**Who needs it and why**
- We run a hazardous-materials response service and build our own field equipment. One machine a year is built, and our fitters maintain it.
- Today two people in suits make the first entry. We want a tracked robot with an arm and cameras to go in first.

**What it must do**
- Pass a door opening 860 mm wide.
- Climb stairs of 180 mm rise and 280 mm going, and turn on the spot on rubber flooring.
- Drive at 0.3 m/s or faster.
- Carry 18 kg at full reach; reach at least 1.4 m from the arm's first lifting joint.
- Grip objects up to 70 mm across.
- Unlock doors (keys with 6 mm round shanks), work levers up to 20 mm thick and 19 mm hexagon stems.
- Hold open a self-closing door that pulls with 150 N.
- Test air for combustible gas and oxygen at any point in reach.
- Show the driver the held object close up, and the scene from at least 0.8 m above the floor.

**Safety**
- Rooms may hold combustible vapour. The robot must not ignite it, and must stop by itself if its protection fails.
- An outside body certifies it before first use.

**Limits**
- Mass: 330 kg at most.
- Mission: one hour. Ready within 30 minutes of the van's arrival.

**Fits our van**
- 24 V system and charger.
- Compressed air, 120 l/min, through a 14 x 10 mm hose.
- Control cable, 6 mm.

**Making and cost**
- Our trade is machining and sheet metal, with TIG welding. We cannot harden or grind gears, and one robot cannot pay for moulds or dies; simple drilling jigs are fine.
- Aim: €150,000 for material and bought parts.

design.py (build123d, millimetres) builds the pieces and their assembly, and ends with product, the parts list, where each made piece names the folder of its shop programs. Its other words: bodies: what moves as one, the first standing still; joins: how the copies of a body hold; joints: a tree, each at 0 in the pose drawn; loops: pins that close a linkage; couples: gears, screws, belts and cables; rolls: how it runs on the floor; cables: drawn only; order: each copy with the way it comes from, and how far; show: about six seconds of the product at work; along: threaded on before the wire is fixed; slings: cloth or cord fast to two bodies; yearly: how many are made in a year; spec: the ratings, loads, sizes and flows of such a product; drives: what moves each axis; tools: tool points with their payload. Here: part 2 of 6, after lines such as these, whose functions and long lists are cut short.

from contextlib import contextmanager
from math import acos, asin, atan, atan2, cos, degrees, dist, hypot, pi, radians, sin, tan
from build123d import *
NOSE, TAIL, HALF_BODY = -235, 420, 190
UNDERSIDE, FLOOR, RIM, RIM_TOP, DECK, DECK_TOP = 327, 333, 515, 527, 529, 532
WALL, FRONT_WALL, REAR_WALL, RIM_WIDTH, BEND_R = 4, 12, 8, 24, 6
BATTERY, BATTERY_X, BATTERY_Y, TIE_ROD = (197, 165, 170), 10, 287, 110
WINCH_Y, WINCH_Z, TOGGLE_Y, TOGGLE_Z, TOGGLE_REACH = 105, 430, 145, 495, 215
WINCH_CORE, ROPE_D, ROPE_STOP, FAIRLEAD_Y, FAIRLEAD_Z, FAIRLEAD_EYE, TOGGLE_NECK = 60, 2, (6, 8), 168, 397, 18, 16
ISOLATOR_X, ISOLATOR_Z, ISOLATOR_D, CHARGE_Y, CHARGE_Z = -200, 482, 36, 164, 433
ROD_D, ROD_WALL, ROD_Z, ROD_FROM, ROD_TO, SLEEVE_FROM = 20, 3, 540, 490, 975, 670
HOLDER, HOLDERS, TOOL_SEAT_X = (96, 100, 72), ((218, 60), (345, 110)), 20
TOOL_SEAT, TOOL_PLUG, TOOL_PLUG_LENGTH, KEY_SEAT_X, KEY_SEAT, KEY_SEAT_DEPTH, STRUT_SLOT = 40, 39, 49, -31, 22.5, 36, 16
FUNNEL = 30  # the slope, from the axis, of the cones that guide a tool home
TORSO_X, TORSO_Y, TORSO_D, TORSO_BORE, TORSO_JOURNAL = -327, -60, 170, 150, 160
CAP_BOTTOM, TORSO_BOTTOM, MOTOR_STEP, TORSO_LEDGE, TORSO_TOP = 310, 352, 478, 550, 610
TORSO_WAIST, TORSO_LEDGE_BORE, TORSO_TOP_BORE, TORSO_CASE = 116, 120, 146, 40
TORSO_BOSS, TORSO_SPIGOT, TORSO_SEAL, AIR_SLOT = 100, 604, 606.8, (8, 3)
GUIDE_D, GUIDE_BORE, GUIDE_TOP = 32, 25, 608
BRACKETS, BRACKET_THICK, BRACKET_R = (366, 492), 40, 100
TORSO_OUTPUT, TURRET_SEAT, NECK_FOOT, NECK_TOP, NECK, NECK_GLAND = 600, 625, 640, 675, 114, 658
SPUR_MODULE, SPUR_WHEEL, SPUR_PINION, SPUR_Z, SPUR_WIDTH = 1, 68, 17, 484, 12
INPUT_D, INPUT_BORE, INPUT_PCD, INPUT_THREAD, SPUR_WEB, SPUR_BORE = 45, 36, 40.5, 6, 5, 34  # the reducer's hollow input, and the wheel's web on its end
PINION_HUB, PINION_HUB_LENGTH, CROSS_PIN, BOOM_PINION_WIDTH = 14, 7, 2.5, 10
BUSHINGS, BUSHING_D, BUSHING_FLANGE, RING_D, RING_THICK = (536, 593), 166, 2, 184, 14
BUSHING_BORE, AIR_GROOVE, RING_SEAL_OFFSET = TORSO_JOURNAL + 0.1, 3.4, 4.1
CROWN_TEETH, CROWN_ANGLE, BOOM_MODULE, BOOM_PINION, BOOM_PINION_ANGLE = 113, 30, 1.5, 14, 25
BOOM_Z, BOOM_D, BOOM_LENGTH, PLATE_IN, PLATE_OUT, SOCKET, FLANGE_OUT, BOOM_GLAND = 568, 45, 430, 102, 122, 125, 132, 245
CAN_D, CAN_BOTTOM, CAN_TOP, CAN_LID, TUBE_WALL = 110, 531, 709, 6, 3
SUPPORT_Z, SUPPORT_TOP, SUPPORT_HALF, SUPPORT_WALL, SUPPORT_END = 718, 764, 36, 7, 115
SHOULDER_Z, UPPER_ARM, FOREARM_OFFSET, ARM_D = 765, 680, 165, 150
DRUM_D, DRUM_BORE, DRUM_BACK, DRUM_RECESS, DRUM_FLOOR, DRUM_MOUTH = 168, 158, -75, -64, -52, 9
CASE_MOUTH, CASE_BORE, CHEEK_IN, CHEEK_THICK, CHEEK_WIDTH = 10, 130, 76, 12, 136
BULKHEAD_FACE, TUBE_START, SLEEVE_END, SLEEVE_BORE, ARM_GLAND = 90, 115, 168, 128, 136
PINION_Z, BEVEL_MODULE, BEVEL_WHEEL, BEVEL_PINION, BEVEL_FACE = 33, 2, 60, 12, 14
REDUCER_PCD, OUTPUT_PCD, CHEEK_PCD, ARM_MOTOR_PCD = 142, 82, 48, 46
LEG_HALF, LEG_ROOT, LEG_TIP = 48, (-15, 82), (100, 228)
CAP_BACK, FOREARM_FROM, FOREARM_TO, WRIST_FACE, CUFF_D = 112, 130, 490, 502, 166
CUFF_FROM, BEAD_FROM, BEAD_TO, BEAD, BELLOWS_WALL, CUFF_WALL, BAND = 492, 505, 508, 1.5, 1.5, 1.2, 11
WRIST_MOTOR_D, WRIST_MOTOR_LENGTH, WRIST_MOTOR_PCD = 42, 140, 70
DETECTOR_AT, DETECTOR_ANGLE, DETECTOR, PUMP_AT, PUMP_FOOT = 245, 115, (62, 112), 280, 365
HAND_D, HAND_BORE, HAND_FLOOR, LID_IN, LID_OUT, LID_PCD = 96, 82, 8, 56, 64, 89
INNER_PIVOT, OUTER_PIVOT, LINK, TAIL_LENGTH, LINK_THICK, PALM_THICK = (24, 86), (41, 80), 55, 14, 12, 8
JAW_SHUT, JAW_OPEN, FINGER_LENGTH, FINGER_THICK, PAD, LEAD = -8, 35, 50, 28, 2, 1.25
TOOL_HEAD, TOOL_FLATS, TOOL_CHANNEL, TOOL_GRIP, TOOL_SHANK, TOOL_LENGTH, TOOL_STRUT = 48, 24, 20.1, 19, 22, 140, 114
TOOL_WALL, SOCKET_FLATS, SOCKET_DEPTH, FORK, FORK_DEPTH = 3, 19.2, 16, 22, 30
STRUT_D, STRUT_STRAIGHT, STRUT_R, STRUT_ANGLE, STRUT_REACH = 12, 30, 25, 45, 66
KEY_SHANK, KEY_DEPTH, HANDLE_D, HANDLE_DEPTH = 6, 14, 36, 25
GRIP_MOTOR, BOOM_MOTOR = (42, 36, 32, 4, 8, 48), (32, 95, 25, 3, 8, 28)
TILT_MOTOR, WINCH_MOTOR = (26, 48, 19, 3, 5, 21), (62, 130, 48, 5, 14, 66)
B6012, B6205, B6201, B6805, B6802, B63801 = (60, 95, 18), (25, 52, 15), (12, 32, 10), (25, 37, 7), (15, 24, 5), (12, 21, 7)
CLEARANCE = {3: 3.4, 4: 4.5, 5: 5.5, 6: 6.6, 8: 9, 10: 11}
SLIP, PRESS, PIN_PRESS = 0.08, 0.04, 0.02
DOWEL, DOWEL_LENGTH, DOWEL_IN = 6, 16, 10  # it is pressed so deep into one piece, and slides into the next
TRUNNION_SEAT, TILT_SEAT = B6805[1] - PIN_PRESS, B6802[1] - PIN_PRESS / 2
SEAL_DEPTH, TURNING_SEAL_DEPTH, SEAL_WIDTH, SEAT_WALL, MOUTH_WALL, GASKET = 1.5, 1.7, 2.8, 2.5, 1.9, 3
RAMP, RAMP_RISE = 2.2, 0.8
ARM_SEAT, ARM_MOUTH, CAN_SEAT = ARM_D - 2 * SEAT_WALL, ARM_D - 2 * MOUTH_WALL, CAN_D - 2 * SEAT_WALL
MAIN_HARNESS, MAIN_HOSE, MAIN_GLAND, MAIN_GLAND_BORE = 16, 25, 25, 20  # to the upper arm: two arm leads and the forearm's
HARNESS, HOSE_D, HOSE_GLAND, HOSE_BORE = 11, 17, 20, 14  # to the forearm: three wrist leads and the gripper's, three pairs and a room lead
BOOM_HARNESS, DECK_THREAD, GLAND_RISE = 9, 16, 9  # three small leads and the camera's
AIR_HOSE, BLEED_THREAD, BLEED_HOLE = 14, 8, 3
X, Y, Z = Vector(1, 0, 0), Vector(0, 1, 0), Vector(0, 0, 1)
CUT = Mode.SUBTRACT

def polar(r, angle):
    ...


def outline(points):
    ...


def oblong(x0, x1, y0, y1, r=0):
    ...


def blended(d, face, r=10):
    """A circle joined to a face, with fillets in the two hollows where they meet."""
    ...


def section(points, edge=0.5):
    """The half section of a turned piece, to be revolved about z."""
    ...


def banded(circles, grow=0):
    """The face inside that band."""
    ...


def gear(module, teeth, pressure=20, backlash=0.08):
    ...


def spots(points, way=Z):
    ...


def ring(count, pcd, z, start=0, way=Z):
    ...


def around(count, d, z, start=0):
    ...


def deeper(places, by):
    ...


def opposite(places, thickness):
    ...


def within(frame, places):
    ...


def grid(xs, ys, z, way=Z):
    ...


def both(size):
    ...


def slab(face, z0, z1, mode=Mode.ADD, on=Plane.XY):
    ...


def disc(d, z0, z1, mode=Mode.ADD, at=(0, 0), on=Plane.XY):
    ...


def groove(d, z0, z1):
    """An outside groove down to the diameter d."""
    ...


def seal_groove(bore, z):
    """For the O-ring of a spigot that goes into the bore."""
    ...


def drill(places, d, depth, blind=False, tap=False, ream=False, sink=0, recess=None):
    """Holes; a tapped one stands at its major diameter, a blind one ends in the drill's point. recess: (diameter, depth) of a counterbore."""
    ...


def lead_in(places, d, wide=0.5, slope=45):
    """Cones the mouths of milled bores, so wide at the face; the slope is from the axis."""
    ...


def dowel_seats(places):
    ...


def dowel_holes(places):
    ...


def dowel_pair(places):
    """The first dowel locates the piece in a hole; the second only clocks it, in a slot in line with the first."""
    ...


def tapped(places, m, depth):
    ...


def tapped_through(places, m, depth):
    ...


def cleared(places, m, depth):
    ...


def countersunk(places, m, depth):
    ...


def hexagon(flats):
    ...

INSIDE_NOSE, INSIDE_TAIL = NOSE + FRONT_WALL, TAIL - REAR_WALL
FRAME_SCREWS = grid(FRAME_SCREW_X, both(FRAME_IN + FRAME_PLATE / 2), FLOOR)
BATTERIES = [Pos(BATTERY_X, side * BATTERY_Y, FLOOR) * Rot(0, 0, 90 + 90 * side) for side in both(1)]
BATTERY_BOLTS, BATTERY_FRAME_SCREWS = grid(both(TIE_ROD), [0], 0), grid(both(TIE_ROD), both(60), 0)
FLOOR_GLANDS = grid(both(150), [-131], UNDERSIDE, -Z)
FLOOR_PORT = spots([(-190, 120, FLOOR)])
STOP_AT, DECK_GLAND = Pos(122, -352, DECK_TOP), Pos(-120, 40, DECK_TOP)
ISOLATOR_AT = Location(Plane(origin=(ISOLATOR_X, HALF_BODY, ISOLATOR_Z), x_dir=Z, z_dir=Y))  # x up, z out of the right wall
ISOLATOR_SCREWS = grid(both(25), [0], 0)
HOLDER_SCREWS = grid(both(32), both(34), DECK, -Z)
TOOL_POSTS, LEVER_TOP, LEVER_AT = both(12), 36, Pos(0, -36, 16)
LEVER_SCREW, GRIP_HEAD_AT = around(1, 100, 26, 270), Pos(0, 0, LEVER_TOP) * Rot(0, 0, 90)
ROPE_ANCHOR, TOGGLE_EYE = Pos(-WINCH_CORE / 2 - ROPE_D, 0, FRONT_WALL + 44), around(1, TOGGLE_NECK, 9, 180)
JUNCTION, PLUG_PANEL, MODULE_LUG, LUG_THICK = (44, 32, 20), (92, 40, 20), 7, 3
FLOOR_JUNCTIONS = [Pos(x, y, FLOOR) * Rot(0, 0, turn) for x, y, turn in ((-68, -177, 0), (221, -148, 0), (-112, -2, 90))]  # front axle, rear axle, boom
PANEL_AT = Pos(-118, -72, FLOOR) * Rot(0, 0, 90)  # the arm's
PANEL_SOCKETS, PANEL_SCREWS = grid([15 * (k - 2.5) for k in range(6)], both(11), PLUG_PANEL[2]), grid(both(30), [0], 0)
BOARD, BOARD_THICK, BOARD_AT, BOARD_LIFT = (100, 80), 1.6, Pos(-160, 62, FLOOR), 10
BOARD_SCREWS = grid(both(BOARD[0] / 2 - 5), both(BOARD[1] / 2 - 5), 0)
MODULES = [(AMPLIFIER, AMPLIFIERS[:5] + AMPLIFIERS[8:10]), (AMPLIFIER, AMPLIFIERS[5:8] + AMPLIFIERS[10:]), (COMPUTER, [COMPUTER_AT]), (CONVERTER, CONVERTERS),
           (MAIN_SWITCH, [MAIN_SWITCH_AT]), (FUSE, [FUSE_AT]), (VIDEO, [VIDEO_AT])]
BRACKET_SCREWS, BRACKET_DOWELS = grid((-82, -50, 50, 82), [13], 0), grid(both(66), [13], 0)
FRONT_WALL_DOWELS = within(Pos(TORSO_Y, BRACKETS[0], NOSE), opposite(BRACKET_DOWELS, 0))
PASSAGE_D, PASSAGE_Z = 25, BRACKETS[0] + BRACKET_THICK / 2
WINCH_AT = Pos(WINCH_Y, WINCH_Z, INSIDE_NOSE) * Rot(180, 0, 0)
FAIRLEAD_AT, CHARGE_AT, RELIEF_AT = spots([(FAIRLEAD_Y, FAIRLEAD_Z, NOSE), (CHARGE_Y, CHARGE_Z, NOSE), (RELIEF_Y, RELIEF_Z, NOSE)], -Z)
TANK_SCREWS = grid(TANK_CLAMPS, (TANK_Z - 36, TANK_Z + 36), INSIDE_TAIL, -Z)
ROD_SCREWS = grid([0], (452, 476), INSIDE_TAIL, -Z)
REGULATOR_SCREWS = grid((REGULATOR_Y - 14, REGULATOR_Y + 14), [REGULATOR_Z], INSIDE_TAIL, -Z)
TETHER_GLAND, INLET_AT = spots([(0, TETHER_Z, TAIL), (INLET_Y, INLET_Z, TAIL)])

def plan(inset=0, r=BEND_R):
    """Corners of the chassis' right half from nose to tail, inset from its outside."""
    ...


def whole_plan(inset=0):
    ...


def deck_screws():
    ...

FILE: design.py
def module_screws(size):
    return grid(both(size[0] / 2 + MODULE_LUG), [0], LUG_THICK)


def motor_screws(motor, z):
    return ring(4, motor[2], z, 45)


def make_floor():
    thick = FLOOR - UNDERSIDE
    with BuildPart() as floor:
        slab(outline(whole_plan()), UNDERSIDE, FLOOR)
        cleared(FRAME_SCREWS, 6, thick)
        for size, places in MODULES:
            tapped_through([place * screw for place in places for screw in deeper(module_screws(size), LUG_THICK)], 4, thick)
        tapped_through(within(BOARD_AT, BOARD_SCREWS), 3, thick)
        tapped_through(FLOOR_JUNCTIONS + within(PANEL_AT, PANEL_SCREWS), 4, thick)
        for battery in BATTERIES:
            tapped_through(within(battery, BATTERY_BOLTS), 6, thick)
            tapped_through(within(battery, BATTERY_FRAME_SCREWS), 4, thick)
        tapped_through(FLOOR_PORT, 8, thick)
        tapped_through(opposite(FLOOR_GLANDS, thick), MAIN_GLAND, thick)
    return floor.part


def side_wall(side):
    outer = plan()
    inner = [(x, y, size) for (x, y, _), size in zip(plan(WALL), (0, BEND_R + WALL, BEND_R, BEND_R, BEND_R + WALL, 0))]
    inner[0], inner[-1] = (NOSE, HALF_BODY - WALL, 0), (TAIL, HALF_BODY - WALL, 0)
    with BuildPart() as wall:
        slab(outline([(x, side * y, r) for x, y, r in outer + inner[::-1]]), FLOOR, RIM)
        if side > 0:
            drill([ISOLATOR_AT], ISOLATOR_D + 0.5, WALL)
            cleared(within(ISOLATOR_AT, ISOLATOR_SCREWS), 4, WALL)
    return wall.part


def make_right_wall():
    return side_wall(1)


def make_left_wall():
    return side_wall(-1)


def make_front_wall():
    with BuildPart() as wall:
        slab(oblong(*both(HALF_BODY - WALL), FLOOR, RIM), NOSE, INSIDE_NOSE)
        for z in BRACKETS:
            cleared(within(Pos(TORSO_Y, z, INSIDE_NOSE), BRACKET_SCREWS), 8, FRONT_WALL)
        dowel_pair(FRONT_WALL_DOWELS)
        drill(spots([(TORSO_Y, PASSAGE_Z, INSIDE_NOSE)]), PASSAGE_D, FRONT_WALL)
        tapped_through([FAIRLEAD_AT], 8, FRONT_WALL)
        tapped_through([CHARGE_AT], HOSE_GLAND, FRONT_WALL)
        tapped_through([RELIEF_AT], MAIN_GLAND, FRONT_WALL)
        drill([WINCH_AT * Pos(0, 0, FRONT_WALL)], WINCH_MOTOR[4] + 1, FRONT_WALL)
        countersunk(within(WINCH_AT, motor_screws(WINCH_MOTOR, FRONT_WALL)), 5, FRONT_WALL)
        cleared(spots([(TOGGLE_Y, TOGGLE_Z, INSIDE_NOSE)]), 8, FRONT_WALL)
    return wall.part


def make_rear_wall():
    with BuildPart() as wall:
        slab(oblong(*both(HALF_BODY - WALL), FLOOR, RIM), INSIDE_TAIL, TAIL)
        cleared(TANK_SCREWS + REGULATOR_SCREWS, 6, REAR_WALL)
        cleared(ROD_SCREWS, 8, REAR_WALL)
        tapped_through([TETHER_GLAND], 12, REAR_WALL)
        tapped_through([INLET_AT], HOSE_GLAND, REAR_WALL)
    return wall.part


def make_rim():
    with BuildPart() as rim:
        slab(outline(whole_plan()), RIM, RIM_TOP)
        slab(outline(whole_plan(RIM_WIDTH)), RIM, RIM_TOP, CUT)
        tapped(deeper(deck_screws(), DECK_TOP - RIM_TOP), 4, 8.2)
    return rim.part


def make_deck_gasket():
    """Closed-cell foam; the deck squeezes it by a third, down to the spacers in its holes."""
    top = RIM_TOP + GASKET
    with BuildPart() as gasket:
        slab(outline(whole_plan()), RIM_TOP, top)
        slab(outline(whole_plan(RIM_WIDTH)), RIM_TOP, top, CUT)
        drill(deeper(deck_screws(), DECK_TOP - top), 7.5, GASKET)
    return gasket.part


def make_deck():
    thick = DECK_TOP - DECK
    with BuildPart() as deck:
        slab(outline(whole_plan()), DECK, DECK_TOP)
        cleared(deck_screws(), 4, thick)
        cleared([Pos(x, y) * screw for x, y in HOLDERS for screw in HOLDER_SCREWS], 5, thick)
        drill([STOP_AT, DECK_GLAND], DECK_THREAD + 0.5, thick)
    return deck.part


def make_battery_bar():
    with BuildPart() as bar:
        slab(oblong(*both(TIE_ROD + 11), -15, 15, 5), 0, 4)
        cleared(deeper(BATTERY_BOLTS, -4), 6, 4)
    return bar.part


def make_battery_frame():
    length, width, thick = BATTERY[0] / 2 + 0.3, BATTERY[1] / 2 + 0.3, 6
    with BuildPart() as frame:
        slab(oblong(*both(TIE_ROD + 11), *both(width + 10), 8), 0, thick)
        slab(oblong(*both(length), *both(width), 4), 0, thick, CUT)
        cleared(deeper(BATTERY_BOLTS, -thick), 6, thick)
        cleared(deeper(BATTERY_FRAME_SCREWS, -thick), 4, thick)
    return frame.part


def make_tool_holder():
    """It has a seat for a deck tool's plug, and one for the key tool, which stands key down with its strut in a slot."""
    length, width, height = HOLDER
    with BuildPart() as block:
        slab(oblong(*both(length / 2), *both(width / 2), 6), 0, height)
        for x, d, depth, funnel in (TOOL_SEAT_X, TOOL_SEAT, TOOL_PLUG_LENGTH + 1, 5), (KEY_SEAT_X, KEY_SEAT, KEY_SEAT_DEPTH, 4):
            disc(d, height - depth, height, CUT, (x, 0))
            lead_in([Pos(x, 0, height)], d, funnel, FUNNEL)
        slab(oblong(-length, KEY_SEAT_X, *both(STRUT_SLOT / 2)), height - KEY_SEAT_DEPTH + TOOL_LENGTH - TOOL_STRUT - STRUT_D / 2 - 1, height, CUT)
        drill(spots([(KEY_SEAT_X, 0, height - KEY_SEAT_DEPTH)]), 12, height - KEY_SEAT_DEPTH)  # for the key
        tapped(within(Pos(0, 0, -DECK), HOLDER_SCREWS), 5, 12)
    return block.part


PLUG_SECTION = [(0, -TOOL_PLUG_LENGTH), (TOOL_PLUG - 6, -TOOL_PLUG_LENGTH), (TOOL_PLUG, 3 / tan(radians(FUNNEL)) - TOOL_PLUG_LENGTH), (TOOL_PLUG, 0)]


def nut_socket():
    """For the 19 mm hexagon of a valve's stem or a nut, with a relief at each corner."""
    with BuildSketch(mode=Mode.PRIVATE) as shape:
        add(hexagon(SOCKET_FLATS))
        with PolarLocations(SOCKET_FLATS / 2, 6):
            Circle(2.5)
    return shape.face()


def make_socket_tool():
    with BuildPart() as tool:
        revolve(section([*PLUG_SECTION, (70, 0), (70, 5), (0, 5)]), Axis.Z)
        slab(nut_socket(), -TOOL_PLUG_LENGTH, SOCKET_DEPTH - TOOL_PLUG_LENGTH, CUT)
        tapped(grid(TOOL_POSTS, [0], 5), 6, 16)
    return tool.part


def make_tool_post():
    with BuildPart() as post:
        revolve(section([(6.6, 0), (12, 0), (12, 40), (6.6, 40)]), Axis.Z)
    return post.part


def make_tool_grip():
    with BuildPart() as plate:
        slab(oblong(-38, 38, -15, 15, 5), 0, 6)
        countersunk(grid(TOOL_POSTS, [0], 6), 6, 6)
    return plate.part


def make_lever_tool():
    with BuildPart() as tool:
        revolve(section([*PLUG_SECTION, (100, 0), (100, LEVER_TOP, 4), (0, LEVER_TOP)]), Axis.Z)
        slab(oblong(*both(TOOL_PLUG), *both(FORK / 2)), -TOOL_PLUG_LENGTH, FORK_DEPTH - TOOL_PLUG_LENGTH, CUT)  # a fork for door and valve levers to 20 mm
        drill(deeper([LEVER_AT], -20), STRUT_D + 0.1, 20, blind=True)
        tapped_through(LEVER_SCREW, 6, 9)
        tapped(within(GRIP_HEAD_AT, grid(TOOL_POSTS, [0], 0)), 6, 14)
    return tool.part


def jaw_channels():
    """The fingertips lie in two channels of a tool's head, whose walls flare to catch them 3 mm off their place."""
    half, floor, wall, top = TOOL_CHANNEL / 2, TOOL_FLATS / 2, TOOL_FLATS / 2 + TOOL_WALL, TOOL_HEAD / 2
    lip = half + (top - wall) * tan(radians(FUNNEL))
    for side in both(1):
        slab(outline([(x, side * y) for x, y in ((-lip, top), (-half, wall), (-half, floor), (half, floor), (half, wall), (lip, top))]), 0, TOOL_GRIP, CUT)


def make_grip_head():
    with BuildPart() as head:
        revolve(section([(0, 0), (TOOL_HEAD, 0), (TOOL_HEAD, TOOL_GRIP), (0, TOOL_GRIP)]), Axis.Z)
        jaw_channels()
        countersunk(grid(TOOL_POSTS, [0], TOOL_GRIP), 6, TOOL_GRIP)
    return head.part


def make_strut():
    """A rod that leaves its hole along z, and then leans toward -x."""
    straight, r, angle, reach = STRUT_STRAIGHT, STRUT_R, STRUT_ANGLE, STRUT_REACH
    end = Vector(r * cos(radians(angle)) - r, 0, straight + r * sin(radians(angle)))
    with BuildPart() as rod:
        with BuildLine() as path:
            Line((0, 0, 0), (0, 0, straight))
            TangentArc((0, 0, straight), end, tangent=Z)
            Line(end, end + Vector(-sin(radians(angle)), 0, cos(radians(angle))) * reach)
        with BuildSketch():
            Circle(STRUT_D / 2)
        sweep(path=path.line)
    return rod.part


STRUT_END = Pos(-STRUT_R, 0, STRUT_STRAIGHT) * Rot(0, -STRUT_ANGLE, 0) * Pos(STRUT_R, 0, STRUT_REACH)


def make_rod_bracket():
    """Built on the rear wall: x across the robot, y up, z rearward."""
    foot, head = ROD_SCREWS[0].position.Y - 12, ROD_Z + 18
    side = [(TAIL, foot), (ROD_FROM + 36, foot, 20), (ROD_FROM + 36, head, 5), (ROD_FROM, head, 5), (ROD_FROM, foot + 48, 8), (TAIL, foot + 48)]
    with BuildPart() as bracket:
        slab(outline(side), -16, 16, on=Plane.ZY)
        drill(spots([(0, ROD_Z, ROD_FROM + 36)]), ROD_D + 0.1, 36, ream=True)
        tapped(deeper(ROD_SCREWS, REAR_WALL), 8, 20)
        tapped_through(spots([(0, head, ROD_FROM + 18)], Y), 6, 10)
    return bracket.part


def make_tether_rod():
    with BuildPart() as rod:
        disc(ROD_D, ROD_FROM, ROD_TO)
        disc(ROD_D - 2 * ROD_WALL, ROD_FROM, ROD_TO, CUT)
        tapped([Pos(0, 0, ROD_TO)], 16, 11)  # for the grip that takes the tether's pull
    return rod.part


def make_rod_sleeve():
    with BuildPart() as sleeve:
        revolve(section([(ROD_D + 0.2, SLEEVE_FROM), (38, SLEEVE_FROM, 2), (38, SLEEVE_FROM + 100, 2), (ROD_D + 0.2, SLEEVE_FROM + 100)]), Axis.Z)
        tapped_through(around(1, 38, SLEEVE_FROM + 50, 270), 6, 11)
    return sleeve.part


def make_winch_drum():
    bore, start, end, core, flange = WINCH_MOTOR[4], FRONT_WALL + 2, FRONT_WALL + 56, WINCH_CORE, 80
    with BuildPart() as drum:
        revolve(section([(bore, start), (flange, start), (flange, end - 12), (32, end - 12), (32, end), (bore, end)]), Axis.Z)
        groove(core, start + 5, end - 17)
        tapped_through(around(1, 32, end - 6), 6, 11)
        drill([ROPE_ANCHOR], ROPE_D + 0.5, 5)  # the line passes the flange, and has a swaged stop outside it
    return drum.part


def make_toggle_holder():
    with BuildPart() as bar:
        disc(18, 0, TOGGLE_REACH + 15)
        tapped(spots([(0, 0, 0)], -Z), 8, 18)
        drill(around(1, 18, TOGGLE_REACH, 90), 8.5, 18, sink=14)
    return bar.part


def make_toggle():
    """The end of the winch line, which is wedged behind a door to hold it open."""
    with BuildPart() as toggle:
        revolve(section([(0, -90), (8, -90), (8, 0), (TOGGLE_NECK, 0, 0), (TOGGLE_NECK, 18), (38, 18), (38, 24), (0, 24)]), Axis.Z)
        drill(TOGGLE_EYE, ROPE_D + 0.5, TOGGLE_NECK)  # the line passes it, and has a swaged stop in the pocket behind
        drill(opposite(TOGGLE_EYE, TOGGLE_NECK), ROPE_STOP[0] + 0.2, ROPE_STOP[1], blind=True)
    return toggle.part


def make_interlock_board():
    with BuildPart() as board:
        slab(oblong(*both(BOARD[0] / 2), *both(BOARD[1] / 2)), 0, BOARD_THICK)
        drill(deeper(BOARD_SCREWS, -BOARD_THICK), 3.2, BOARD_THICK)
    return board.part


# Torso

SPUR_CENTRES = SPUR_MODULE * (SPUR_WHEEL + SPUR_PINION) / 2
CROWN_MODULE = BOOM_MODULE * cos(radians(BOOM_PINION_ANGLE)) / cos(radians(CROWN_ANGLE))  # ring and pinion have the same base pitch
CROWN_R, CROWN_LINE = CROWN_MODULE * CROWN_TEETH / 2, BOOM_Z + CROWN_MODULE * BOOM_PINION / 2
RING_Z = [z + BUSHING_FLANGE for z in BUSHINGS]
AIR_Z = [z + RING_THICK / 2 for z in RING_Z]
RING_SEALS = [[z + offset for offset in both(RING_SEAL_OFFSET)] for z in AIR_Z]
MOTOR_PLATE, TORSO_SHAFT = MOTOR_STEP - 10, 8
TORSO_MOTOR_AT = Pos(-SPUR_CENTRES, 0, MOTOR_PLATE)
TORSO_REDUCER_SCREWS = ring(12, 132, TORSO_LEDGE + TORSO_CASE, 15)
SPUR_SCREWS = ring(6, INPUT_PCD, 0, 0, -Z)
INPUT_HOLES = within(Pos(0, 0, SPUR_Z + SPUR_WEB), SPUR_SCREWS)
MOTOR_PLATE_SCREWS = ring(4, 136, MOTOR_PLATE, 0, -Z)[1::2] + ring(1, 136, MOTOR_PLATE, 0, -Z)
TORSO_CAP_SCREWS, TORSO_CAP_SEAL = around(3, TORSO_D, TORSO_BOTTOM + 9, 60), TORSO_BOTTOM + 4
CLAMP_SCREWS = around(4, 2 * BRACKET_R, BRACKET_THICK / 2)[1:]
CROWN_SCREWS = around(3, RING_D, BUSHINGS[1] - 6, 0)
TURRET_SCREWS = around(8, TORSO_D, TURRET_SEAT - 7, 22.5)
TORSO_OUTPUT_SCREWS = ring(8, OUTPUT_PCD, TURRET_SEAT)
FOOT_HALF, FOOT_DEPTH = 45, SHOULDER_Z - NECK_TOP
FOOT_SCREWS, FOOT_DOWELS = grid(both(35), (-45, -17), NECK_FOOT, -Z), grid(both(35), [-31], NECK_TOP)
TURRET_GLAND = spots([(0, -NECK / 2, NECK_GLAND)], -Y)


def on_bracket_back(places):
    return spots([(NOSE - TORSO_X, place.position.X, place.position.Y) for place in places], X)


def make_torso_bracket():
    """The torso's axis is its origin; its flat back lies on the front wall."""
    back = NOSE - TORSO_X
    with BuildPart() as bracket:
        disc(2 * BRACKET_R, 0, BRACKET_THICK)
        slab(oblong(0, 2 * back, -BRACKET_R, BRACKET_R), 0, BRACKET_THICK)
        slab(oblong(back, 3 * back, -2 * BRACKET_R, 2 * BRACKET_R), 0, BRACKET_THICK, CUT)
        disc(TORSO_D, 0, BRACKET_THICK, CUT)
        lead_in([Pos(0, 0, BRACKET_THICK), *opposite([Pos()], 0)], TORSO_D, 1)
        tapped(on_bracket_back(BRACKET_SCREWS), 8, 15)
        dowel_seats(on_bracket_back(BRACKET_DOWELS))
        countersunk(CLAMP_SCREWS, 8, BRACKET_R - TORSO_D / 2 + 1)
        drill(spots([(back, 0, BRACKET_THICK / 2)], X), PASSAGE_D, 9)
    return bracket.part


def make_torso_housing():
    ledge, seat, top_bore = TORSO_WAIST, TORSO_LEDGE_BORE, TORSO_TOP_BORE
    with BuildPart() as housing:
        revolve(section([(TORSO_BORE + 2 * RAMP_RISE, TORSO_BOTTOM), (TORSO_D - SLIP, TORSO_BOTTOM), (TORSO_D - SLIP, BUSHINGS[0]), (TORSO_JOURNAL - SLIP, BUSHINGS[0]),
                         (TORSO_JOURNAL - SLIP, TORSO_TOP), (top_bore + RAMP_RISE * 2, TORSO_TOP), (top_bore, TORSO_TOP - RAMP), (top_bore, TORSO_LEDGE),
                         (seat, TORSO_LEDGE), (seat, TORSO_LEDGE - 4), (ledge, TORSO_LEDGE - 4), (ledge, MOTOR_STEP), (TORSO_BORE, MOTOR_STEP),
                         (TORSO_BORE, TORSO_BOTTOM + RAMP)]), Axis.Z)
        for z, bore in zip(AIR_Z, (ledge, top_bore)):  # each groove takes air from six holes to a boom ring, at any angle of the boom
            groove(TORSO_JOURNAL - 3, z - AIR_GROOVE / 2, z + AIR_GROOVE / 2)
            drill(around(6, TORSO_JOURNAL - 3, z), 3, (TORSO_JOURNAL - bore) / 2 - 1)
        for z in RING_SEALS[0] + RING_SEALS[1]:  # an O-ring on each side of each air groove
            groove(BUSHING_BORE - 2 * TURNING_SEAL_DEPTH, z - SEAL_WIDTH / 2, z + SEAL_WIDTH / 2)
        tapped(deeper(TORSO_REDUCER_SCREWS, TORSO_CASE), 5, 14)
        tapped(deeper(MOTOR_PLATE_SCREWS, MOTOR_STEP - MOTOR_PLATE), 6, 14)
        tapped_through(deeper(CROWN_SCREWS, (RING_D - TORSO_JOURNAL) / 2), 4, 8)
        countersunk(TORSO_CAP_SCREWS, 4, 11)
        for z in BRACKETS:
            tapped_through(deeper(within(Pos(0, 0, z), CLAMP_SCREWS), BRACKET_R - TORSO_D / 2), 8, 12 if z < MOTOR_STEP else 28)
        drill(around(1, TORSO_D, PASSAGE_Z), PASSAGE_D, 12)
    return housing.part


def make_torso_cap():
    spigot, bore, rim = TORSO_BORE - SLIP, 138, TORSO_BOTTOM + 15
    with BuildPart() as cap:
        revolve(section([(0, CAP_BOTTOM), (TORSO_D - 4, CAP_BOTTOM, -10), (TORSO_D - 4, TORSO_BOTTOM), (spigot, TORSO_BOTTOM), (spigot, rim),
                         (bore, rim), (bore, CAP_BOTTOM + 4), (0, CAP_BOTTOM + 4)]), Axis.Z)
        seal_groove(TORSO_BORE, TORSO_CAP_SEAL)
        tapped_through(deeper(TORSO_CAP_SCREWS, (TORSO_D - spigot) / 2), 4, 10)
    return cap.part


def make_motor_plate():
    """The housing's bore centres it, which sets the mesh of the spur gears."""
    pilot, way = TORSO_BORE - SLIP, GUIDE_D
    with BuildPart() as plate:
        revolve(section([(way, MOTOR_PLATE), (pilot, MOTOR_PLATE), (pilot, MOTOR_STEP, -1), (way, MOTOR_STEP)]), Axis.Z)
        drill([TORSO_MOTOR_AT * Pos(0, 0, 10)], 14, 10)
        countersunk(within(TORSO_MOTOR_AT, ring(4, ARM_MOTOR_PCD, 10, 45)), 5, 10)
        cleared(MOTOR_PLATE_SCREWS, 6, 10)
        drill(grid([35], both(35), MOTOR_STEP), 10, 10)  # air for the gears' room and the lower boom ring
    return plate.part


def make_guide_tube():
    """It stands still in the motor plate, and keeps the arm's harness off the reducer's fast hollow input. Both mouths are rounded."""
    foot, spigot, collar, shank = MOTOR_PLATE + 1, GUIDE_D + PRESS, GUIDE_D + 6, GUIDE_D - 1
    with BuildPart() as tube:
        revolve(section([(GUIDE_BORE, foot, 2), (spigot, foot), (spigot, MOTOR_STEP), (collar, MOTOR_STEP), (collar, MOTOR_STEP + 3), (shank, MOTOR_STEP + 3),
                         (shank, GUIDE_TOP), (GUIDE_BORE, GUIDE_TOP, 2)]), Axis.Z)
    return tube.part


def make_torso_wheel():
    """It slides on to the 45 h7 hollow input of the size 32 reducer, and six screws draw its web against that shaft's end."""
    pilot, tip = INPUT_D + SLIP / 2, SPUR_MODULE * (SPUR_WHEEL + 2)
    with BuildPart() as wheel:
        revolve(section([(SPUR_BORE, 0), (tip, 0, 0), (tip, SPUR_WIDTH, 0), (pilot, SPUR_WIDTH), (pilot, SPUR_WEB), (SPUR_BORE, SPUR_WEB)]), Axis.Z)
        slab(gear(SPUR_MODULE, SPUR_WHEEL), 0, SPUR_WIDTH, Mode.INTERSECT)
        cleared(SPUR_SCREWS, 3, SPUR_WEB)
    return wheel.part


def pinion_pin(width):
    return around(1, PINION_HUB, width + PINION_HUB_LENGTH / 2)


def pinned_pinion(module, teeth, width, bore, *flanks, journal=None):
    """Its hub, above the teeth, is pinned to a motor's shaft. journal: the diameter and length of one above the hub."""
    tip, top = module * (teeth + 2), width + PINION_HUB_LENGTH
    end = [(journal[0], top), (journal[0], top + journal[1]), (bore, top + journal[1])] if journal else [(bore, top)]
    with BuildPart() as pinion:
        revolve(section([(bore, 0), (tip, 0, 0), (tip, width, 0), (PINION_HUB, width), (PINION_HUB, top), *end]), Axis.Z)
        slab(gear(module, teeth, *flanks), 0, end[-1][1], Mode.INTERSECT)
        drill(pinion_pin(width), CROSS_PIN - PIN_PRESS, PINION_HUB, ream=True)
    return pinion.part


def make_torso_pinion():
    return pinned_pinion(SPUR_MODULE, SPUR_PINION, SPUR_WIDTH, TORSO_SHAFT)


def make_torso_plate():
    """Its spigot and O-ring shut the top of the housing. A slot across its boss takes air from its bore to the holes for the upper boom ring."""
    rim, spigot, boss, bore, low = 154 - SLIP, TORSO_TOP_BORE - 0.4, TORSO_BOSS, 40, TORSO_TOP + 1
    with BuildPart() as plate:
        revolve(section([(bore, TORSO_OUTPUT), (boss, TORSO_OUTPUT), (boss, TORSO_SPIGOT), (spigot, TORSO_SPIGOT), (spigot, low), (rim, low),
                         (rim, TURRET_SEAT), (bore, TURRET_SEAT)]), Axis.Z)
        groove(TORSO_TOP_BORE - 2 * TURNING_SEAL_DEPTH, TORSO_SEAL - SEAL_WIDTH / 2, TORSO_SEAL + SEAL_WIDTH / 2)
        slab(oblong(*both(boss), *both(AIR_SLOT[0] / 2)), TORSO_OUTPUT, TORSO_OUTPUT + AIR_SLOT[1], CUT)
        countersunk(TORSO_OUTPUT_SCREWS, 8, TURRET_SEAT - TORSO_OUTPUT)
        tapped(deeper(TURRET_SCREWS, (TORSO_D - rim) / 2), 5, 14)
    return plate.part


def make_turret():
    skirt, neck, room, low = 154, 140, 58, TORSO_TOP + 1
    with BuildPart() as turret:
        revolve(section([(0, NECK_TOP - 4), (room, NECK_TOP - 4), (room, TURRET_SEAT), (skirt, TURRET_SEAT), (skirt, low), (TORSO_D, low),
                         (TORSO_D, TURRET_SEAT + 2), (neck, NECK_FOOT), (neck, NECK_TOP, 0), (0, NECK_TOP)]), Axis.Z)
        slab(oblong(*both(neck), *both(neck)) - oblong(*both(NECK / 2), *both(NECK / 2)), NECK_FOOT, NECK_TOP, CUT)
        drill(deeper(FOOT_SCREWS, TURRET_SEAT - NECK_FOOT), CLEARANCE[8], NECK_TOP - TURRET_SEAT, recess=(15, NECK_FOOT - TURRET_SEAT))
        countersunk(TURRET_SCREWS, 5, 9)
        dowel_seats(FOOT_DOWELS)
        tapped_through(TURRET_GLAND, MAIN_GLAND, 34)
    return turret.part


# Shoulder and elbow

REDUCER_SCREWS = ring(8, REDUCER_PCD, CASE_MOUTH - 14, 22.5, -Z)
OUTPUT_SCREWS = ring(8, OUTPUT_PCD, DRUM_RECESS, 22.5, -Z)
CHEEK_CENTRE = ring(3, CHEEK_PCD, CHEEK_IN + CHEEK_THICK)
CHEEK_EDGE = grid([(BULKHEAD_FACE + TUBE_START) / 2], (-46, 0, 46), CHEEK_IN + CHEEK_THICK)
CHEEK_NOSE = grid([BULKHEAD_FACE - 12], both(42), CHEEK_IN + CHEEK_THICK)
CHEEK_DOWEL = spots([(0, 0, CHEEK_IN)])
OTHER_CHEEK = Rot(180, 0, 0)
ALONG_ARM = Rot(0, 90, 0)  # from a joint to its bulkhead: z along the tube, -x along the joint
NOSE_SCREWS = spots([(-z, y * side, TUBE_START) for z, y in ((19, 41), (42, 38)) for side in both(1)])
ARM_MOTOR_AT = Pos(-PINION_Z, 0, TUBE_START) * Rot(180, 0, 0)
TUBE_SCREW_INSET, SLEEVE_STEP, SLEEVE_SEAL = 10, ARM_GLAND + 18, SLEEVE_END - 6
SLEEVE_PORTS, PORT_THREADS = around(2, ARM_MOUTH, ARM_GLAND, 90), (MAIN_GLAND, HOSE_GLAND)
TUBE_SCREWS = around(8, ARM_D, TUBE_START + TUBE_SCREW_INSET, 22.5)
FAR_END = Pos(0, 0, UPPER_ARM) * Rot(180, 0, 0)
ARM_GLANDS = [SLEEVE_PORTS[0], around(1, ARM_MOUTH, UPPER_ARM - ARM_GLAND, 90)[0] * Rot(0, 0, 180)]
GLAND_SLOTS = [at * banded([(0, 0, 0), (TUBE_SCREW_INSET + 20, 0, 0)], width / 2) for at, width in zip(ARM_GLANDS, (34, 28))]
ARM_JUNCTION_Z = UPPER_ARM - SLEEVE_END - 26  # a hand reaches it through the elbow's end of the tube, while that drive hangs outside on its leads
ARM_JUNCTION = around(1, ARM_D, ARM_JUNCTION_Z, 0)
LEG_SLOPE = atan2(LEG_TIP[1] - LEG_ROOT[1], LEG_TIP[0] - LEG_ROOT[0])
LEG_GLAND_UP = 130  # along the bracket's back
LEG_GLAND = [Pos(*LEG_ROOT) * Rot(0, 0, degrees(LEG_SLOPE) + 180) * Pos(-LEG_GLAND_UP, 0) * Rot(90, 0, 0)]
ALONG_FOREARM = Pos(0, FOREARM_OFFSET) * Rot(0, 90, 0) * Rot(0, 0, -90)  # z forward, -x away from the upper arm, y to the left
CAP_SCREWS, CAP_DOWELS = grid(both(38), both(30), CAP_BACK + 14), grid(both(48), [0], CAP_BACK)
DRUM_DOWELS, CAP_BACK_DOWELS = spots([(s.position.X, FOOT_DEPTH, s.position.Y) for s in FOOT_DOWELS], Y), opposite(CAP_DOWELS, 0)


def output_cup():
    """The room for a pitch reducer, the face that its output is screwed to, and the seat of the trunnion's bearing."""
    disc(DRUM_BORE, DRUM_FLOOR, DRUM_MOUTH, CUT)
    disc(102, DRUM_BACK, DRUM_RECESS, CUT)
    disc(TRUNNION_SEAT, DRUM_RECESS, DRUM_RECESS + B6805[2], CUT)
    disc(32, DRUM_RECESS, DRUM_FLOOR, CUT)
    lead_in(spots([(0, 0, DRUM_RECESS)], -Z), TRUNNION_SEAT)
    lead_in(spots([(0, 0, DRUM_FLOOR)]), 32)
    cleared(OUTPUT_SCREWS, 8, DRUM_FLOOR - DRUM_RECESS)


def make_shoulder_drum():
    """Its foot points along y."""
    with BuildPart() as drum:
        slab(blended(DRUM_D, oblong(-FOOT_HALF, FOOT_HALF, 0, FOOT_DEPTH)), DRUM_BACK, DRUM_MOUTH)
        output_cup()
        tapped(spots([(s.position.X, FOOT_DEPTH, s.position.Y) for s in FOOT_SCREWS], Y), 8, 13)
        dowel_pair(DRUM_DOWELS)
    return drum.part


def make_elbow_bracket():
    """x points along the forearm, y away from the upper arm."""
    leg = [(0, 0), (60, 54), (CAP_BACK, 100), (CAP_BACK, LEG_TIP[1]), LEG_TIP, LEG_ROOT]
    with BuildPart() as bracket:
        slab(blended(DRUM_D, outline(leg)), -LEG_HALF, LEG_HALF)
        disc(DRUM_D + 4, DRUM_MOUTH, LEG_HALF, CUT)
        disc(DRUM_D, DRUM_BACK, DRUM_MOUTH)
        output_cup()
        tapped(deeper(within(ALONG_FOREARM, CAP_SCREWS), 14), 8, 18)
        dowel_seats(within(ALONG_FOREARM, CAP_DOWELS))
        tapped_through(LEG_GLAND, HOSE_GLAND, 70)
    return bracket.part


def make_bevel_case():
    nose, floor, seat, mouth = 50, 60, B6201[1] - PIN_PRESS, spots([(BULKHEAD_FACE, 0, PINION_Z)], X)
    with BuildPart() as case:
        slab(blended(DRUM_D, oblong(0, BULKHEAD_FACE, -nose, nose)), CASE_MOUTH, CHEEK_IN)
        disc(CASE_BORE, CASE_MOUTH, floor, CUT)
        lead_in(spots([(0, 0, CASE_MOUTH)], -Z), CASE_BORE)
        drill(mouth, B6201[1] - 2, 30, recess=(seat, B6201[2]))  # the bearing stops on a shoulder, and the bulkhead shuts it in
        lead_in(mouth, seat)
        dowel_holes(CHEEK_DOWEL)
        tapped(deeper(REDUCER_SCREWS, 14), 6, 15)
        tapped_through(deeper(CHEEK_CENTRE, CHEEK_THICK), 6, CHEEK_IN - floor)
        tapped(deeper(CHEEK_NOSE, CHEEK_THICK), 6, 13)
        tapped(deeper(within(ALONG_ARM, NOSE_SCREWS), TUBE_START - BULKHEAD_FACE), 6, 13)
    return case.part


def make_bulkhead():
    block, root, sleeve = 186, ARM_MOUTH - SLIP, ARM_SEAT - SLIP
    with BuildPart() as bulkhead:
        revolve(section([(0, BULKHEAD_FACE), (block, BULKHEAD_FACE, -10), (block, TUBE_START, 0), (root, TUBE_START), (root, SLEEVE_STEP - 0.5),
                         (sleeve, SLEEVE_STEP), (sleeve, SLEEVE_END), (SLEEVE_BORE, SLEEVE_END), (SLEEVE_BORE, TUBE_START), (0, TUBE_START)]), Axis.Z)
        seal_groove(ARM_SEAT, SLEEVE_SEAL)
        slab(oblong(*both(block), *both(block)) - oblong(*both(CHEEK_IN), *both(ARM_D / 2)), BULKHEAD_FACE, TUBE_START, CUT)
        thick = TUBE_START - BULKHEAD_FACE
        drill([ARM_MOTOR_AT * Pos(0, 0, thick)], 25, thick)
        countersunk(within(ARM_MOTOR_AT, ring(4, ARM_MOTOR_PCD, thick, 45)), 5, thick)
        cleared(NOSE_SCREWS, 6, thick)
        for side in Pos(), OTHER_CHEEK:
            tapped(within(ALONG_ARM.inverse() * side, deeper(CHEEK_EDGE, CHEEK_THICK)), 6, 13)
        tapped_through(deeper(TUBE_SCREWS, MOUTH_WALL), 5, 10)
        for port, m in zip(SLEEVE_PORTS, PORT_THREADS):  # at each end of the arm, one takes the gland and the other a plug
            tapped_through([port], m, 11)
    return bulkhead.part

def cheek_plate(holes):
    waist, foot = 54, 63
    with BuildPart() as cheek:
        slab(blended(CHEEK_WIDTH, outline([(0, -waist), (TUBE_START, -foot, -4), (TUBE_START, foot, -4), (0, waist)]), 60), CHEEK_IN, CHEEK_IN + CHEEK_THICK)
        countersunk(holes, 6, CHEEK_THICK)
        drill(deeper(CHEEK_DOWEL, -CHEEK_THICK), DOWEL - PIN_PRESS, CHEEK_THICK, ream=True)
    return cheek.part


def make_cheek():
    return cheek_plate(CHEEK_CENTRE + CHEEK_EDGE)


def make_drive_cheek():
    return cheek_plate(CHEEK_CENTRE + CHEEK_EDGE + CHEEK_NOSE)


def make_trunnion():
    pin, _, width = B6805
    with BuildPart() as trunnion:
        revolve(section([(0, -DRUM_RECESS - width), (pin, -DRUM_RECESS - width), (pin, -DRUM_RECESS), (28.5, -DRUM_RECESS), (28.5, 2 - DRUM_RECESS),
                         (62, 2 - DRUM_RECESS), (62, CHEEK_IN), (0, CHEEK_IN)]), Axis.Z)
        tapped_through(deeper(CHEEK_CENTRE, CHEEK_THICK), 6, CHEEK_IN + DRUM_RECESS - 2)
        dowel_holes(CHEEK_DOWEL)
    return trunnion.part


def bored_tube(d, z0, z1, depth, mouth=0):
    """Both ends are bored true for a spigot and its O-ring. mouth: the depth of a wider bore, in which the ring passes the holes untouched."""
    bore, seat = d - 2 * TUBE_WALL, d - 2 * SEAT_WALL
    ramp = [(d - 2 * MOUTH_WALL, 0), (d - 2 * MOUTH_WALL, mouth)] if mouth else [(seat + 2 * RAMP_RISE, 0)]
    end = [*ramp, (seat, mouth + RAMP), (seat, depth), (bore, depth)]
    revolve(section([(d, z0), (d, z1), *((across, z1 - z) for across, z in end), *((across, z0 + z) for across, z in end[::-1])]), Axis.Z)


def make_upper_arm_tube():
    """A slot at each end, short of the O-ring's seat, lets a drive slide in and out with its gland and harness on it."""
    with BuildPart() as arm:
        bored_tube(ARM_D, TUBE_START, UPPER_ARM - TUBE_START, SLEEVE_END - TUBE_START + 1, SLEEVE_STEP - TUBE_START)
        cleared(TUBE_SCREWS + within(FAR_END, TUBE_SCREWS), 5, 4)
        for slot in GLAND_SLOTS:
            extrude(slot, 4, both=True, mode=CUT)
        cleared(ARM_JUNCTION, 4, 4)
    return arm.part


# Forearm

FOREARM_SCREWS = around(8, ARM_D, FOREARM_FROM + TUBE_SCREW_INSET, 22.5) + around(8, ARM_D, FOREARM_TO - TUBE_SCREW_INSET, 22.5)
DETECTOR_FACE = Rot(0, 0, DETECTOR_ANGLE) * Pos(ARM_D / 2 + 3, 0, DETECTOR_AT) * Rot(0, 90, 0) * Rot(0, 0, 90)
DETECTOR_WINDOW = oblong(*both(DETECTOR[0] / 2 + 0.1), *both(DETECTOR[1] / 2 + 0.1), 8.1)
DETECTOR_SCREWS = grid(both(DETECTOR[0] / 2 - 9), both(DETECTOR[1] / 2 - 5), 0)
PUMP_SCREWS = around(1, ARM_D, PUMP_FOOT, 245) + around(1, ARM_D, PUMP_FOOT, 295)
FOREARM_JUNCTION = around(1, ARM_D, DETECTOR_AT, 0)
FOREARM_STEP, FOREARM_SEAL, FOREARM_SLEEVE = 14, 20, 26  # from the tube's ends
WRIST_MOTORS = ring(3, WRIST_MOTOR_PCD, WRIST_FACE)
WRIST_SCREWS = ring(3, 94, FOREARM_TO, 60, -Z)


def make_forearm_cap():
    root, sleeve, step, end, floor = ARM_MOUTH - SLIP, ARM_SEAT - SLIP, FOREARM_FROM + FOREARM_STEP, FOREARM_FROM + FOREARM_SLEEVE, CAP_BACK + 14
    with BuildPart() as cap:
        revolve(section([(70, CAP_BACK), (ARM_D, CAP_BACK, 14), (ARM_D, FOREARM_FROM), (root, FOREARM_FROM), (root, step - 0.5), (sleeve, step), (sleeve, end),
                         (SLEEVE_BORE, end), (SLEEVE_BORE, floor), (70, floor)]), Axis.Z)
        seal_groove(ARM_SEAT, FOREARM_FROM + FOREARM_SEAL)
        cleared(CAP_SCREWS, 8, floor - CAP_BACK)
        dowel_pair(CAP_BACK_DOWELS)
        tapped_through(deeper(FOREARM_SCREWS[:8], MOUTH_WALL), 5, 10)
    return cap.part


def make_forearm_tube():
    with BuildPart() as arm:
        bored_tube(ARM_D, FOREARM_FROM, FOREARM_TO, FOREARM_SLEEVE + 1, FOREARM_STEP)
        slab(DETECTOR_WINDOW, -25, 0, CUT, Plane(DETECTOR_FACE))
        cleared(FOREARM_SCREWS, 5, 4)
        cleared(PUMP_SCREWS + FOREARM_JUNCTION, 4, 4)
    return arm.part


def make_detector_frame():
    (width, length), depth = DETECTOR, 16
    with BuildPart() as frame:
        slab(oblong(*both(width / 2), *both(length / 2), 8), -depth, 0)
        slab(oblong(*both(width / 2 - 8), *both(length / 2 - 10), 6), -depth, 0, CUT)
        tapped(DETECTOR_SCREWS, 3, 9)
    return frame.part


def make_wrist_plate():
    """The bellows' cuff is drawn over a bead into a groove, and its band closes on the cuff alone."""
    root, sleeve, step, start, thick = ARM_MOUTH - SLIP, ARM_SEAT - SLIP, FOREARM_TO - FOREARM_STEP, FOREARM_TO - FOREARM_SLEEVE, WRIST_FACE - FOREARM_TO
    shoulder, bead, rim = CUFF_D + 2, CUFF_D + 2 * BEAD, CUFF_D - 10
    with BuildPart() as plate:
        revolve(section([(20, FOREARM_TO), (SLEEVE_BORE, FOREARM_TO), (SLEEVE_BORE, start), (sleeve, start), (sleeve, step), (root, step + 0.5), (root, FOREARM_TO),
                         (shoulder, FOREARM_TO), (shoulder, BEAD_FROM), (bead, BEAD_FROM), (bead, BEAD_TO), (rim, BEAD_TO), (rim, WRIST_FACE), (20, WRIST_FACE)]), Axis.Z)
        seal_groove(ARM_SEAT, FOREARM_TO - FOREARM_SEAL)
        groove(CUFF_D, CUFF_FROM, BEAD_FROM)
        drill(WRIST_MOTORS, WRIST_MOTOR_D + 1, thick)
        cleared(WRIST_SCREWS, 8, thick)
        tapped_through(deeper(FOREARM_SCREWS[8:], MOUTH_WALL), 5, 10)
    return plate.part


# Gripper: the jaws open along y. Flat pieces are built in the jaws' plane, x across and y forward

JAW_PLANE = Plane(origin=(0, 0, 0), x_dir=Y, z_dir=X).location
JAW_FACE = INNER_PIVOT[0] + LINK * sin(radians(JAW_SHUT))  # from a finger's inner pin to its pad's face
JAW_ANGLE = degrees(asin((TOOL_FLATS / 2 - 0.2 + JAW_FACE - INNER_PIVOT[0]) / LINK))  # the pads are squeezed 0.2 on the tool
JAW_MIDDLE = (JAW_SHUT + JAW_OPEN) / 2
PIN_STEP = Vector(OUTER_PIVOT) - Vector(INNER_PIVOT)
FLANGE_SCREWS = ring(4, 50, HAND_FLOOR, 45)  # ISO 9409-1-50-4-M6
LID_SCREWS = ring(4, LID_PCD, LID_OUT, 45)
PALM_SCREWS = grid(both(LINK_THICK / 2 + 0.2 + PALM_THICK / 2), both(31), LID_IN, -Z)
HAND_PORT, SAMPLE_PORT = spots([(30.5, 0, LID_IN)], -Z), spots([(-30, 0, LID_OUT)])
CAMERA_FOOT = around(1, HAND_D, 12) + around(1, HAND_D, 22)
CAMERA_LEAD, HAND_BLEED = around(1, HAND_D, 16, 25), around(1, HAND_D, 36, 180)
SAMPLE_AT = (PAD + 5.5 - JAW_FACE, 22)


def nut_station(angle):
    return INNER_PIVOT[1] + TAIL_LENGTH * sin(radians(angle - JAW_MIDDLE))


def make_gripper_housing():
    pilot, bore = 31.5 - SLIP, 16
    with BuildPart() as housing:
        revolve(section([(bore, -3), (pilot, -3), (pilot, 0), (HAND_D, 0, -4), (HAND_D, LID_IN), (HAND_BORE, LID_IN), (HAND_BORE, HAND_FLOOR),
                         (bore, HAND_FLOOR, 0)]), Axis.Z)
        countersunk(FLANGE_SCREWS, 6, HAND_FLOOR)
        tapped(deeper(LID_SCREWS, LID_OUT - LID_IN), 3, 10)
        tapped_through(CAMERA_FOOT, 4, 8)
        tapped_through(HAND_BLEED, BLEED_THREAD, 8)
        drill(CAMERA_LEAD, 3.2, 8)  # the lead is potted in it
    return housing.part


def make_gripper_lid():
    thick = LID_OUT - LID_IN
    with BuildPart() as lid:
        revolve(section([(9, LID_IN), (HAND_D, LID_IN), (HAND_D, LID_OUT), (9, LID_OUT)]), Axis.Z)
        cleared(LID_SCREWS, 3, thick)
        cleared(PALM_SCREWS, 4, thick)
        countersunk(motor_screws(GRIP_MOTOR, LID_OUT), 4, thick)
        tapped_through(HAND_PORT, 8, thick)
        tapped_through(SAMPLE_PORT, 5, thick)
    return lid.part


def make_palm():
    (inner, far), (outer, near), top = INNER_PIVOT, OUTER_PIVOT, PALM_THICK / 2
    with BuildPart() as palm:
        slab(outline([(-outer - 4, LID_OUT), (outer + 4, LID_OUT), (outer + 9, near + 5, 6), (inner + 2, far + 12, 8), (-inner - 2, far + 12, 8),
                      (-outer - 9, near + 5, 6)]), -top, top)
        drill(spots([(side * x, y, top) for x, y in (INNER_PIVOT, OUTER_PIVOT) for side in both(1)]), 5 - PIN_PRESS, PALM_THICK, ream=True)
        tapped(grid(both(31), [LID_OUT], 0, -Y), 4, 10)
    return palm.part


def link(tail):
    eye, top = 5.5, LINK_THICK / 2
    ball = polar(TAIL_LENGTH, 180 + JAW_MIDDLE)
    with BuildPart() as bar:
        slab(banded([(0, 0, 0), (0, LINK, 0)], eye), -top, top)
        if tail:
            slab(banded([(0, 0, 0), (*ball, 0)], 2.2), -top, top)
            disc(8, -top, top, at=ball)
            fillet([e for e in bar.edges().filter_by(Axis.Z) if 1 < (e.center() - Vector(ball)).length < TAIL_LENGTH - 2.5], 2)
        drill(grid([0], (0, LINK), top), 5.1, LINK_THICK, ream=True)
    return bar.part


def make_crank_link():
    return link(True)


def make_outer_link():
    return link(False)


def make_drive_nut():
    floor, lip, half, mouth, top = 5.6, 13, 9, 4.05, LINK_THICK / 2
    side = [(lip, -half), (lip, -mouth), (floor, -mouth, 2.1), (floor, mouth, 2.1), (lip, mouth), (lip, half)]
    with BuildPart() as nut:
        slab(outline(side + [(-x, -y, *r) for x, y, *r in side]), -top, top)
        tapped_through(spots([(0, half, 0)], Y), 8, 2 * half)
    return nut.part


def finger(sampling):
    """Its inner pin is its origin."""
    jaw, top, slot, eye = PAD - JAW_FACE, FINGER_THICK / 2, LINK_THICK / 2 + 0.2, 6
    plan_view = [(jaw, 9), (-eye, -eye, 4), (PIN_STEP.X + eye + 1, PIN_STEP.Y - eye - 3, 6), (PIN_STEP.X + eye + 1, 6, 6), (jaw + 12, FINGER_LENGTH, 2), (jaw, FINGER_LENGTH)]
    with BuildPart() as part:
        slab(outline(plan_view), -top, top)
        slab(oblong(-40, 40, -20, 9), -slot, slot, CUT)
        for z in -top, 10:
            slab(oblong(-40, 40, 30, FINGER_LENGTH), z, z + top - 10, CUT)
        drill(spots([(0, 0, top), (PIN_STEP.X, PIN_STEP.Y, top)]), 5 - PIN_PRESS, FINGER_THICK, ream=True)
        if sampling:  # the air sample goes in at the tip, and leaves by a fitting in the finger's side
            drill(spots([(SAMPLE_AT[0], FINGER_LENGTH, 0)], Y), 3, FINGER_LENGTH - SAMPLE_AT[1] + 2, blind=True)
            tapped(spots([(*SAMPLE_AT, -top)], -Z), 5, top - 1)
    return part.part


def make_finger():
    return finger(False)


def make_sampling_finger():
    return finger(True)


def make_finger_pad():
    with BuildPart() as pad:
        slab(oblong(-10, 10, 16, FINGER_LENGTH, 1), 0, PAD)
    return pad.part


CAMERA_PAD = Pos(HAND_D / 2 + 44, 0, 54) * Rot(0, 70, 0)  # the wrist camera looks at the fingertips, along -x of this place
CAMERA_PAD_SCREWS = grid((-17, -7), [0], -6, -Z)


def make_camera_bracket():
    """A dog-leg with a foot on the gripper housing and a pad under the camera."""
    foot, pad = HAND_D / 2, lambda along, down: (CAMERA_PAD * Pos(along, 0, -down)).position
    side = [(foot + 5, 30.5, 4), (foot + 5, 6), (foot, 6), (foot, 38), (pad(12, 6).X, pad(12, 6).Z, 4)]
    side += [(p.X, p.Z) for p in (pad(-22, 6), pad(-22, 0), pad(22, 0))]
    with BuildPart() as bracket:
        slab(outline(side), -8, 8, on=Plane.XZ)
        cleared(deeper(CAMERA_FOOT, -5), 4, 5)
        cleared(within(CAMERA_PAD, opposite(CAMERA_PAD_SCREWS, 6)), 3, 6)
    return bracket.part


TOOL_SCREWS = around(1, TOOL_SHANK, TOOL_STRUT, 90) + around(1, TOOL_SHANK, TOOL_LENGTH - KEY_DEPTH / 2, 90)
HANDLE_SCREW = around(1, HANDLE_D, HANDLE_DEPTH / 2)


def make_key_tool():
    """Its origin is at its rear end. Set screws hold its strut and the key."""
    shank = TOOL_SHANK
    with BuildPart() as tool:
        revolve(section([(0, 0), (TOOL_HEAD, 0), (TOOL_HEAD, TOOL_GRIP), (shank, TOOL_GRIP), (shank, TOOL_LENGTH, -2), (0, TOOL_LENGTH)]), Axis.Z)
        jaw_channels()
        drill(around(1, shank, TOOL_STRUT), STRUT_D + 0.1, shank)
        drill(spots([(0, 0, TOOL_LENGTH)]), KEY_SHANK + 0.1, KEY_DEPTH, blind=True)
        for screw, bore in zip(TOOL_SCREWS, (STRUT_D, KEY_SHANK)):
            tapped_through([screw], 5, (shank - bore) / 2 + 1.5)
    return tool.part


def make_tool_handle():
    with BuildPart() as handle:
        revolve(section([(0, 0), (HANDLE_D, 0, 4), (HANDLE_D, 95, 4), (0, 95)]), Axis.Z)
        drill(spots([(0, 0, 0)], -Z), STRUT_D + 0.1, HANDLE_DEPTH, blind=True)
        tapped_through(HANDLE_SCREW, 6, (HANDLE_D - STRUT_D) / 2 + 1)
    return handle.part


# Camera boom: x along the boom

PLATE_SCREWS = [spots([(FLANGE_OUT, y, z)], X)[0] for y in both(22) for z in AIR_Z]
BOOM_MOTOR_AT = Pos(PLATE_OUT, 0, BOOM_Z) * Rot(0, -90, 0)
BOOM_PINION_TIP = PLATE_OUT - PLATE_IN + 1 + PINION_HUB_LENGTH + BOOM_PINION_WIDTH  # from the motor's face
AIR_CHANNEL, BOOM_SOCKET = PLATE_IN + 5, BOOM_D + 0.3
AIR_PLUGS = spots([(AIR_CHANNEL, 0, BUSHINGS[0] - 2)], -Z) + spots([(AIR_CHANNEL, 0, TORSO_TOP + 3)])
BOOM_BOSS, BOSS_HOLE = around(1, BOOM_D, BOOM_GLAND, 90), 22
RING_SCREW = around(1, RING_D, RING_THICK / 2, 180)
CAN_SPIGOT, CAN_SEAL, CAN_SCREW_INSET, CAN_JUNCTION = 13, 4, 9.5, Pos(15, 0, CAN_BOTTOM)
BOOM_END = BOOM_LENGTH - CAN_D / 2 + 9
CAN_SCREWS = around(3, CAN_D, CAN_TOP - CAN_SCREW_INSET, 0)
PAN_SCREWS = ring(4, 68, CAN_TOP + CAN_LID, 45)
PAN_OUTPUT_SCREWS = ring(4, 32, SUPPORT_Z + 6, 45)
SUPPORT_LID_SCREWS = grid(both(SUPPORT_HALF - SUPPORT_WALL / 2), (-45, 70), SUPPORT_TOP + 2)
ON_UPRIGHT = Rot(90, 0, 0)  # x along the camera, y up, z out through the upright
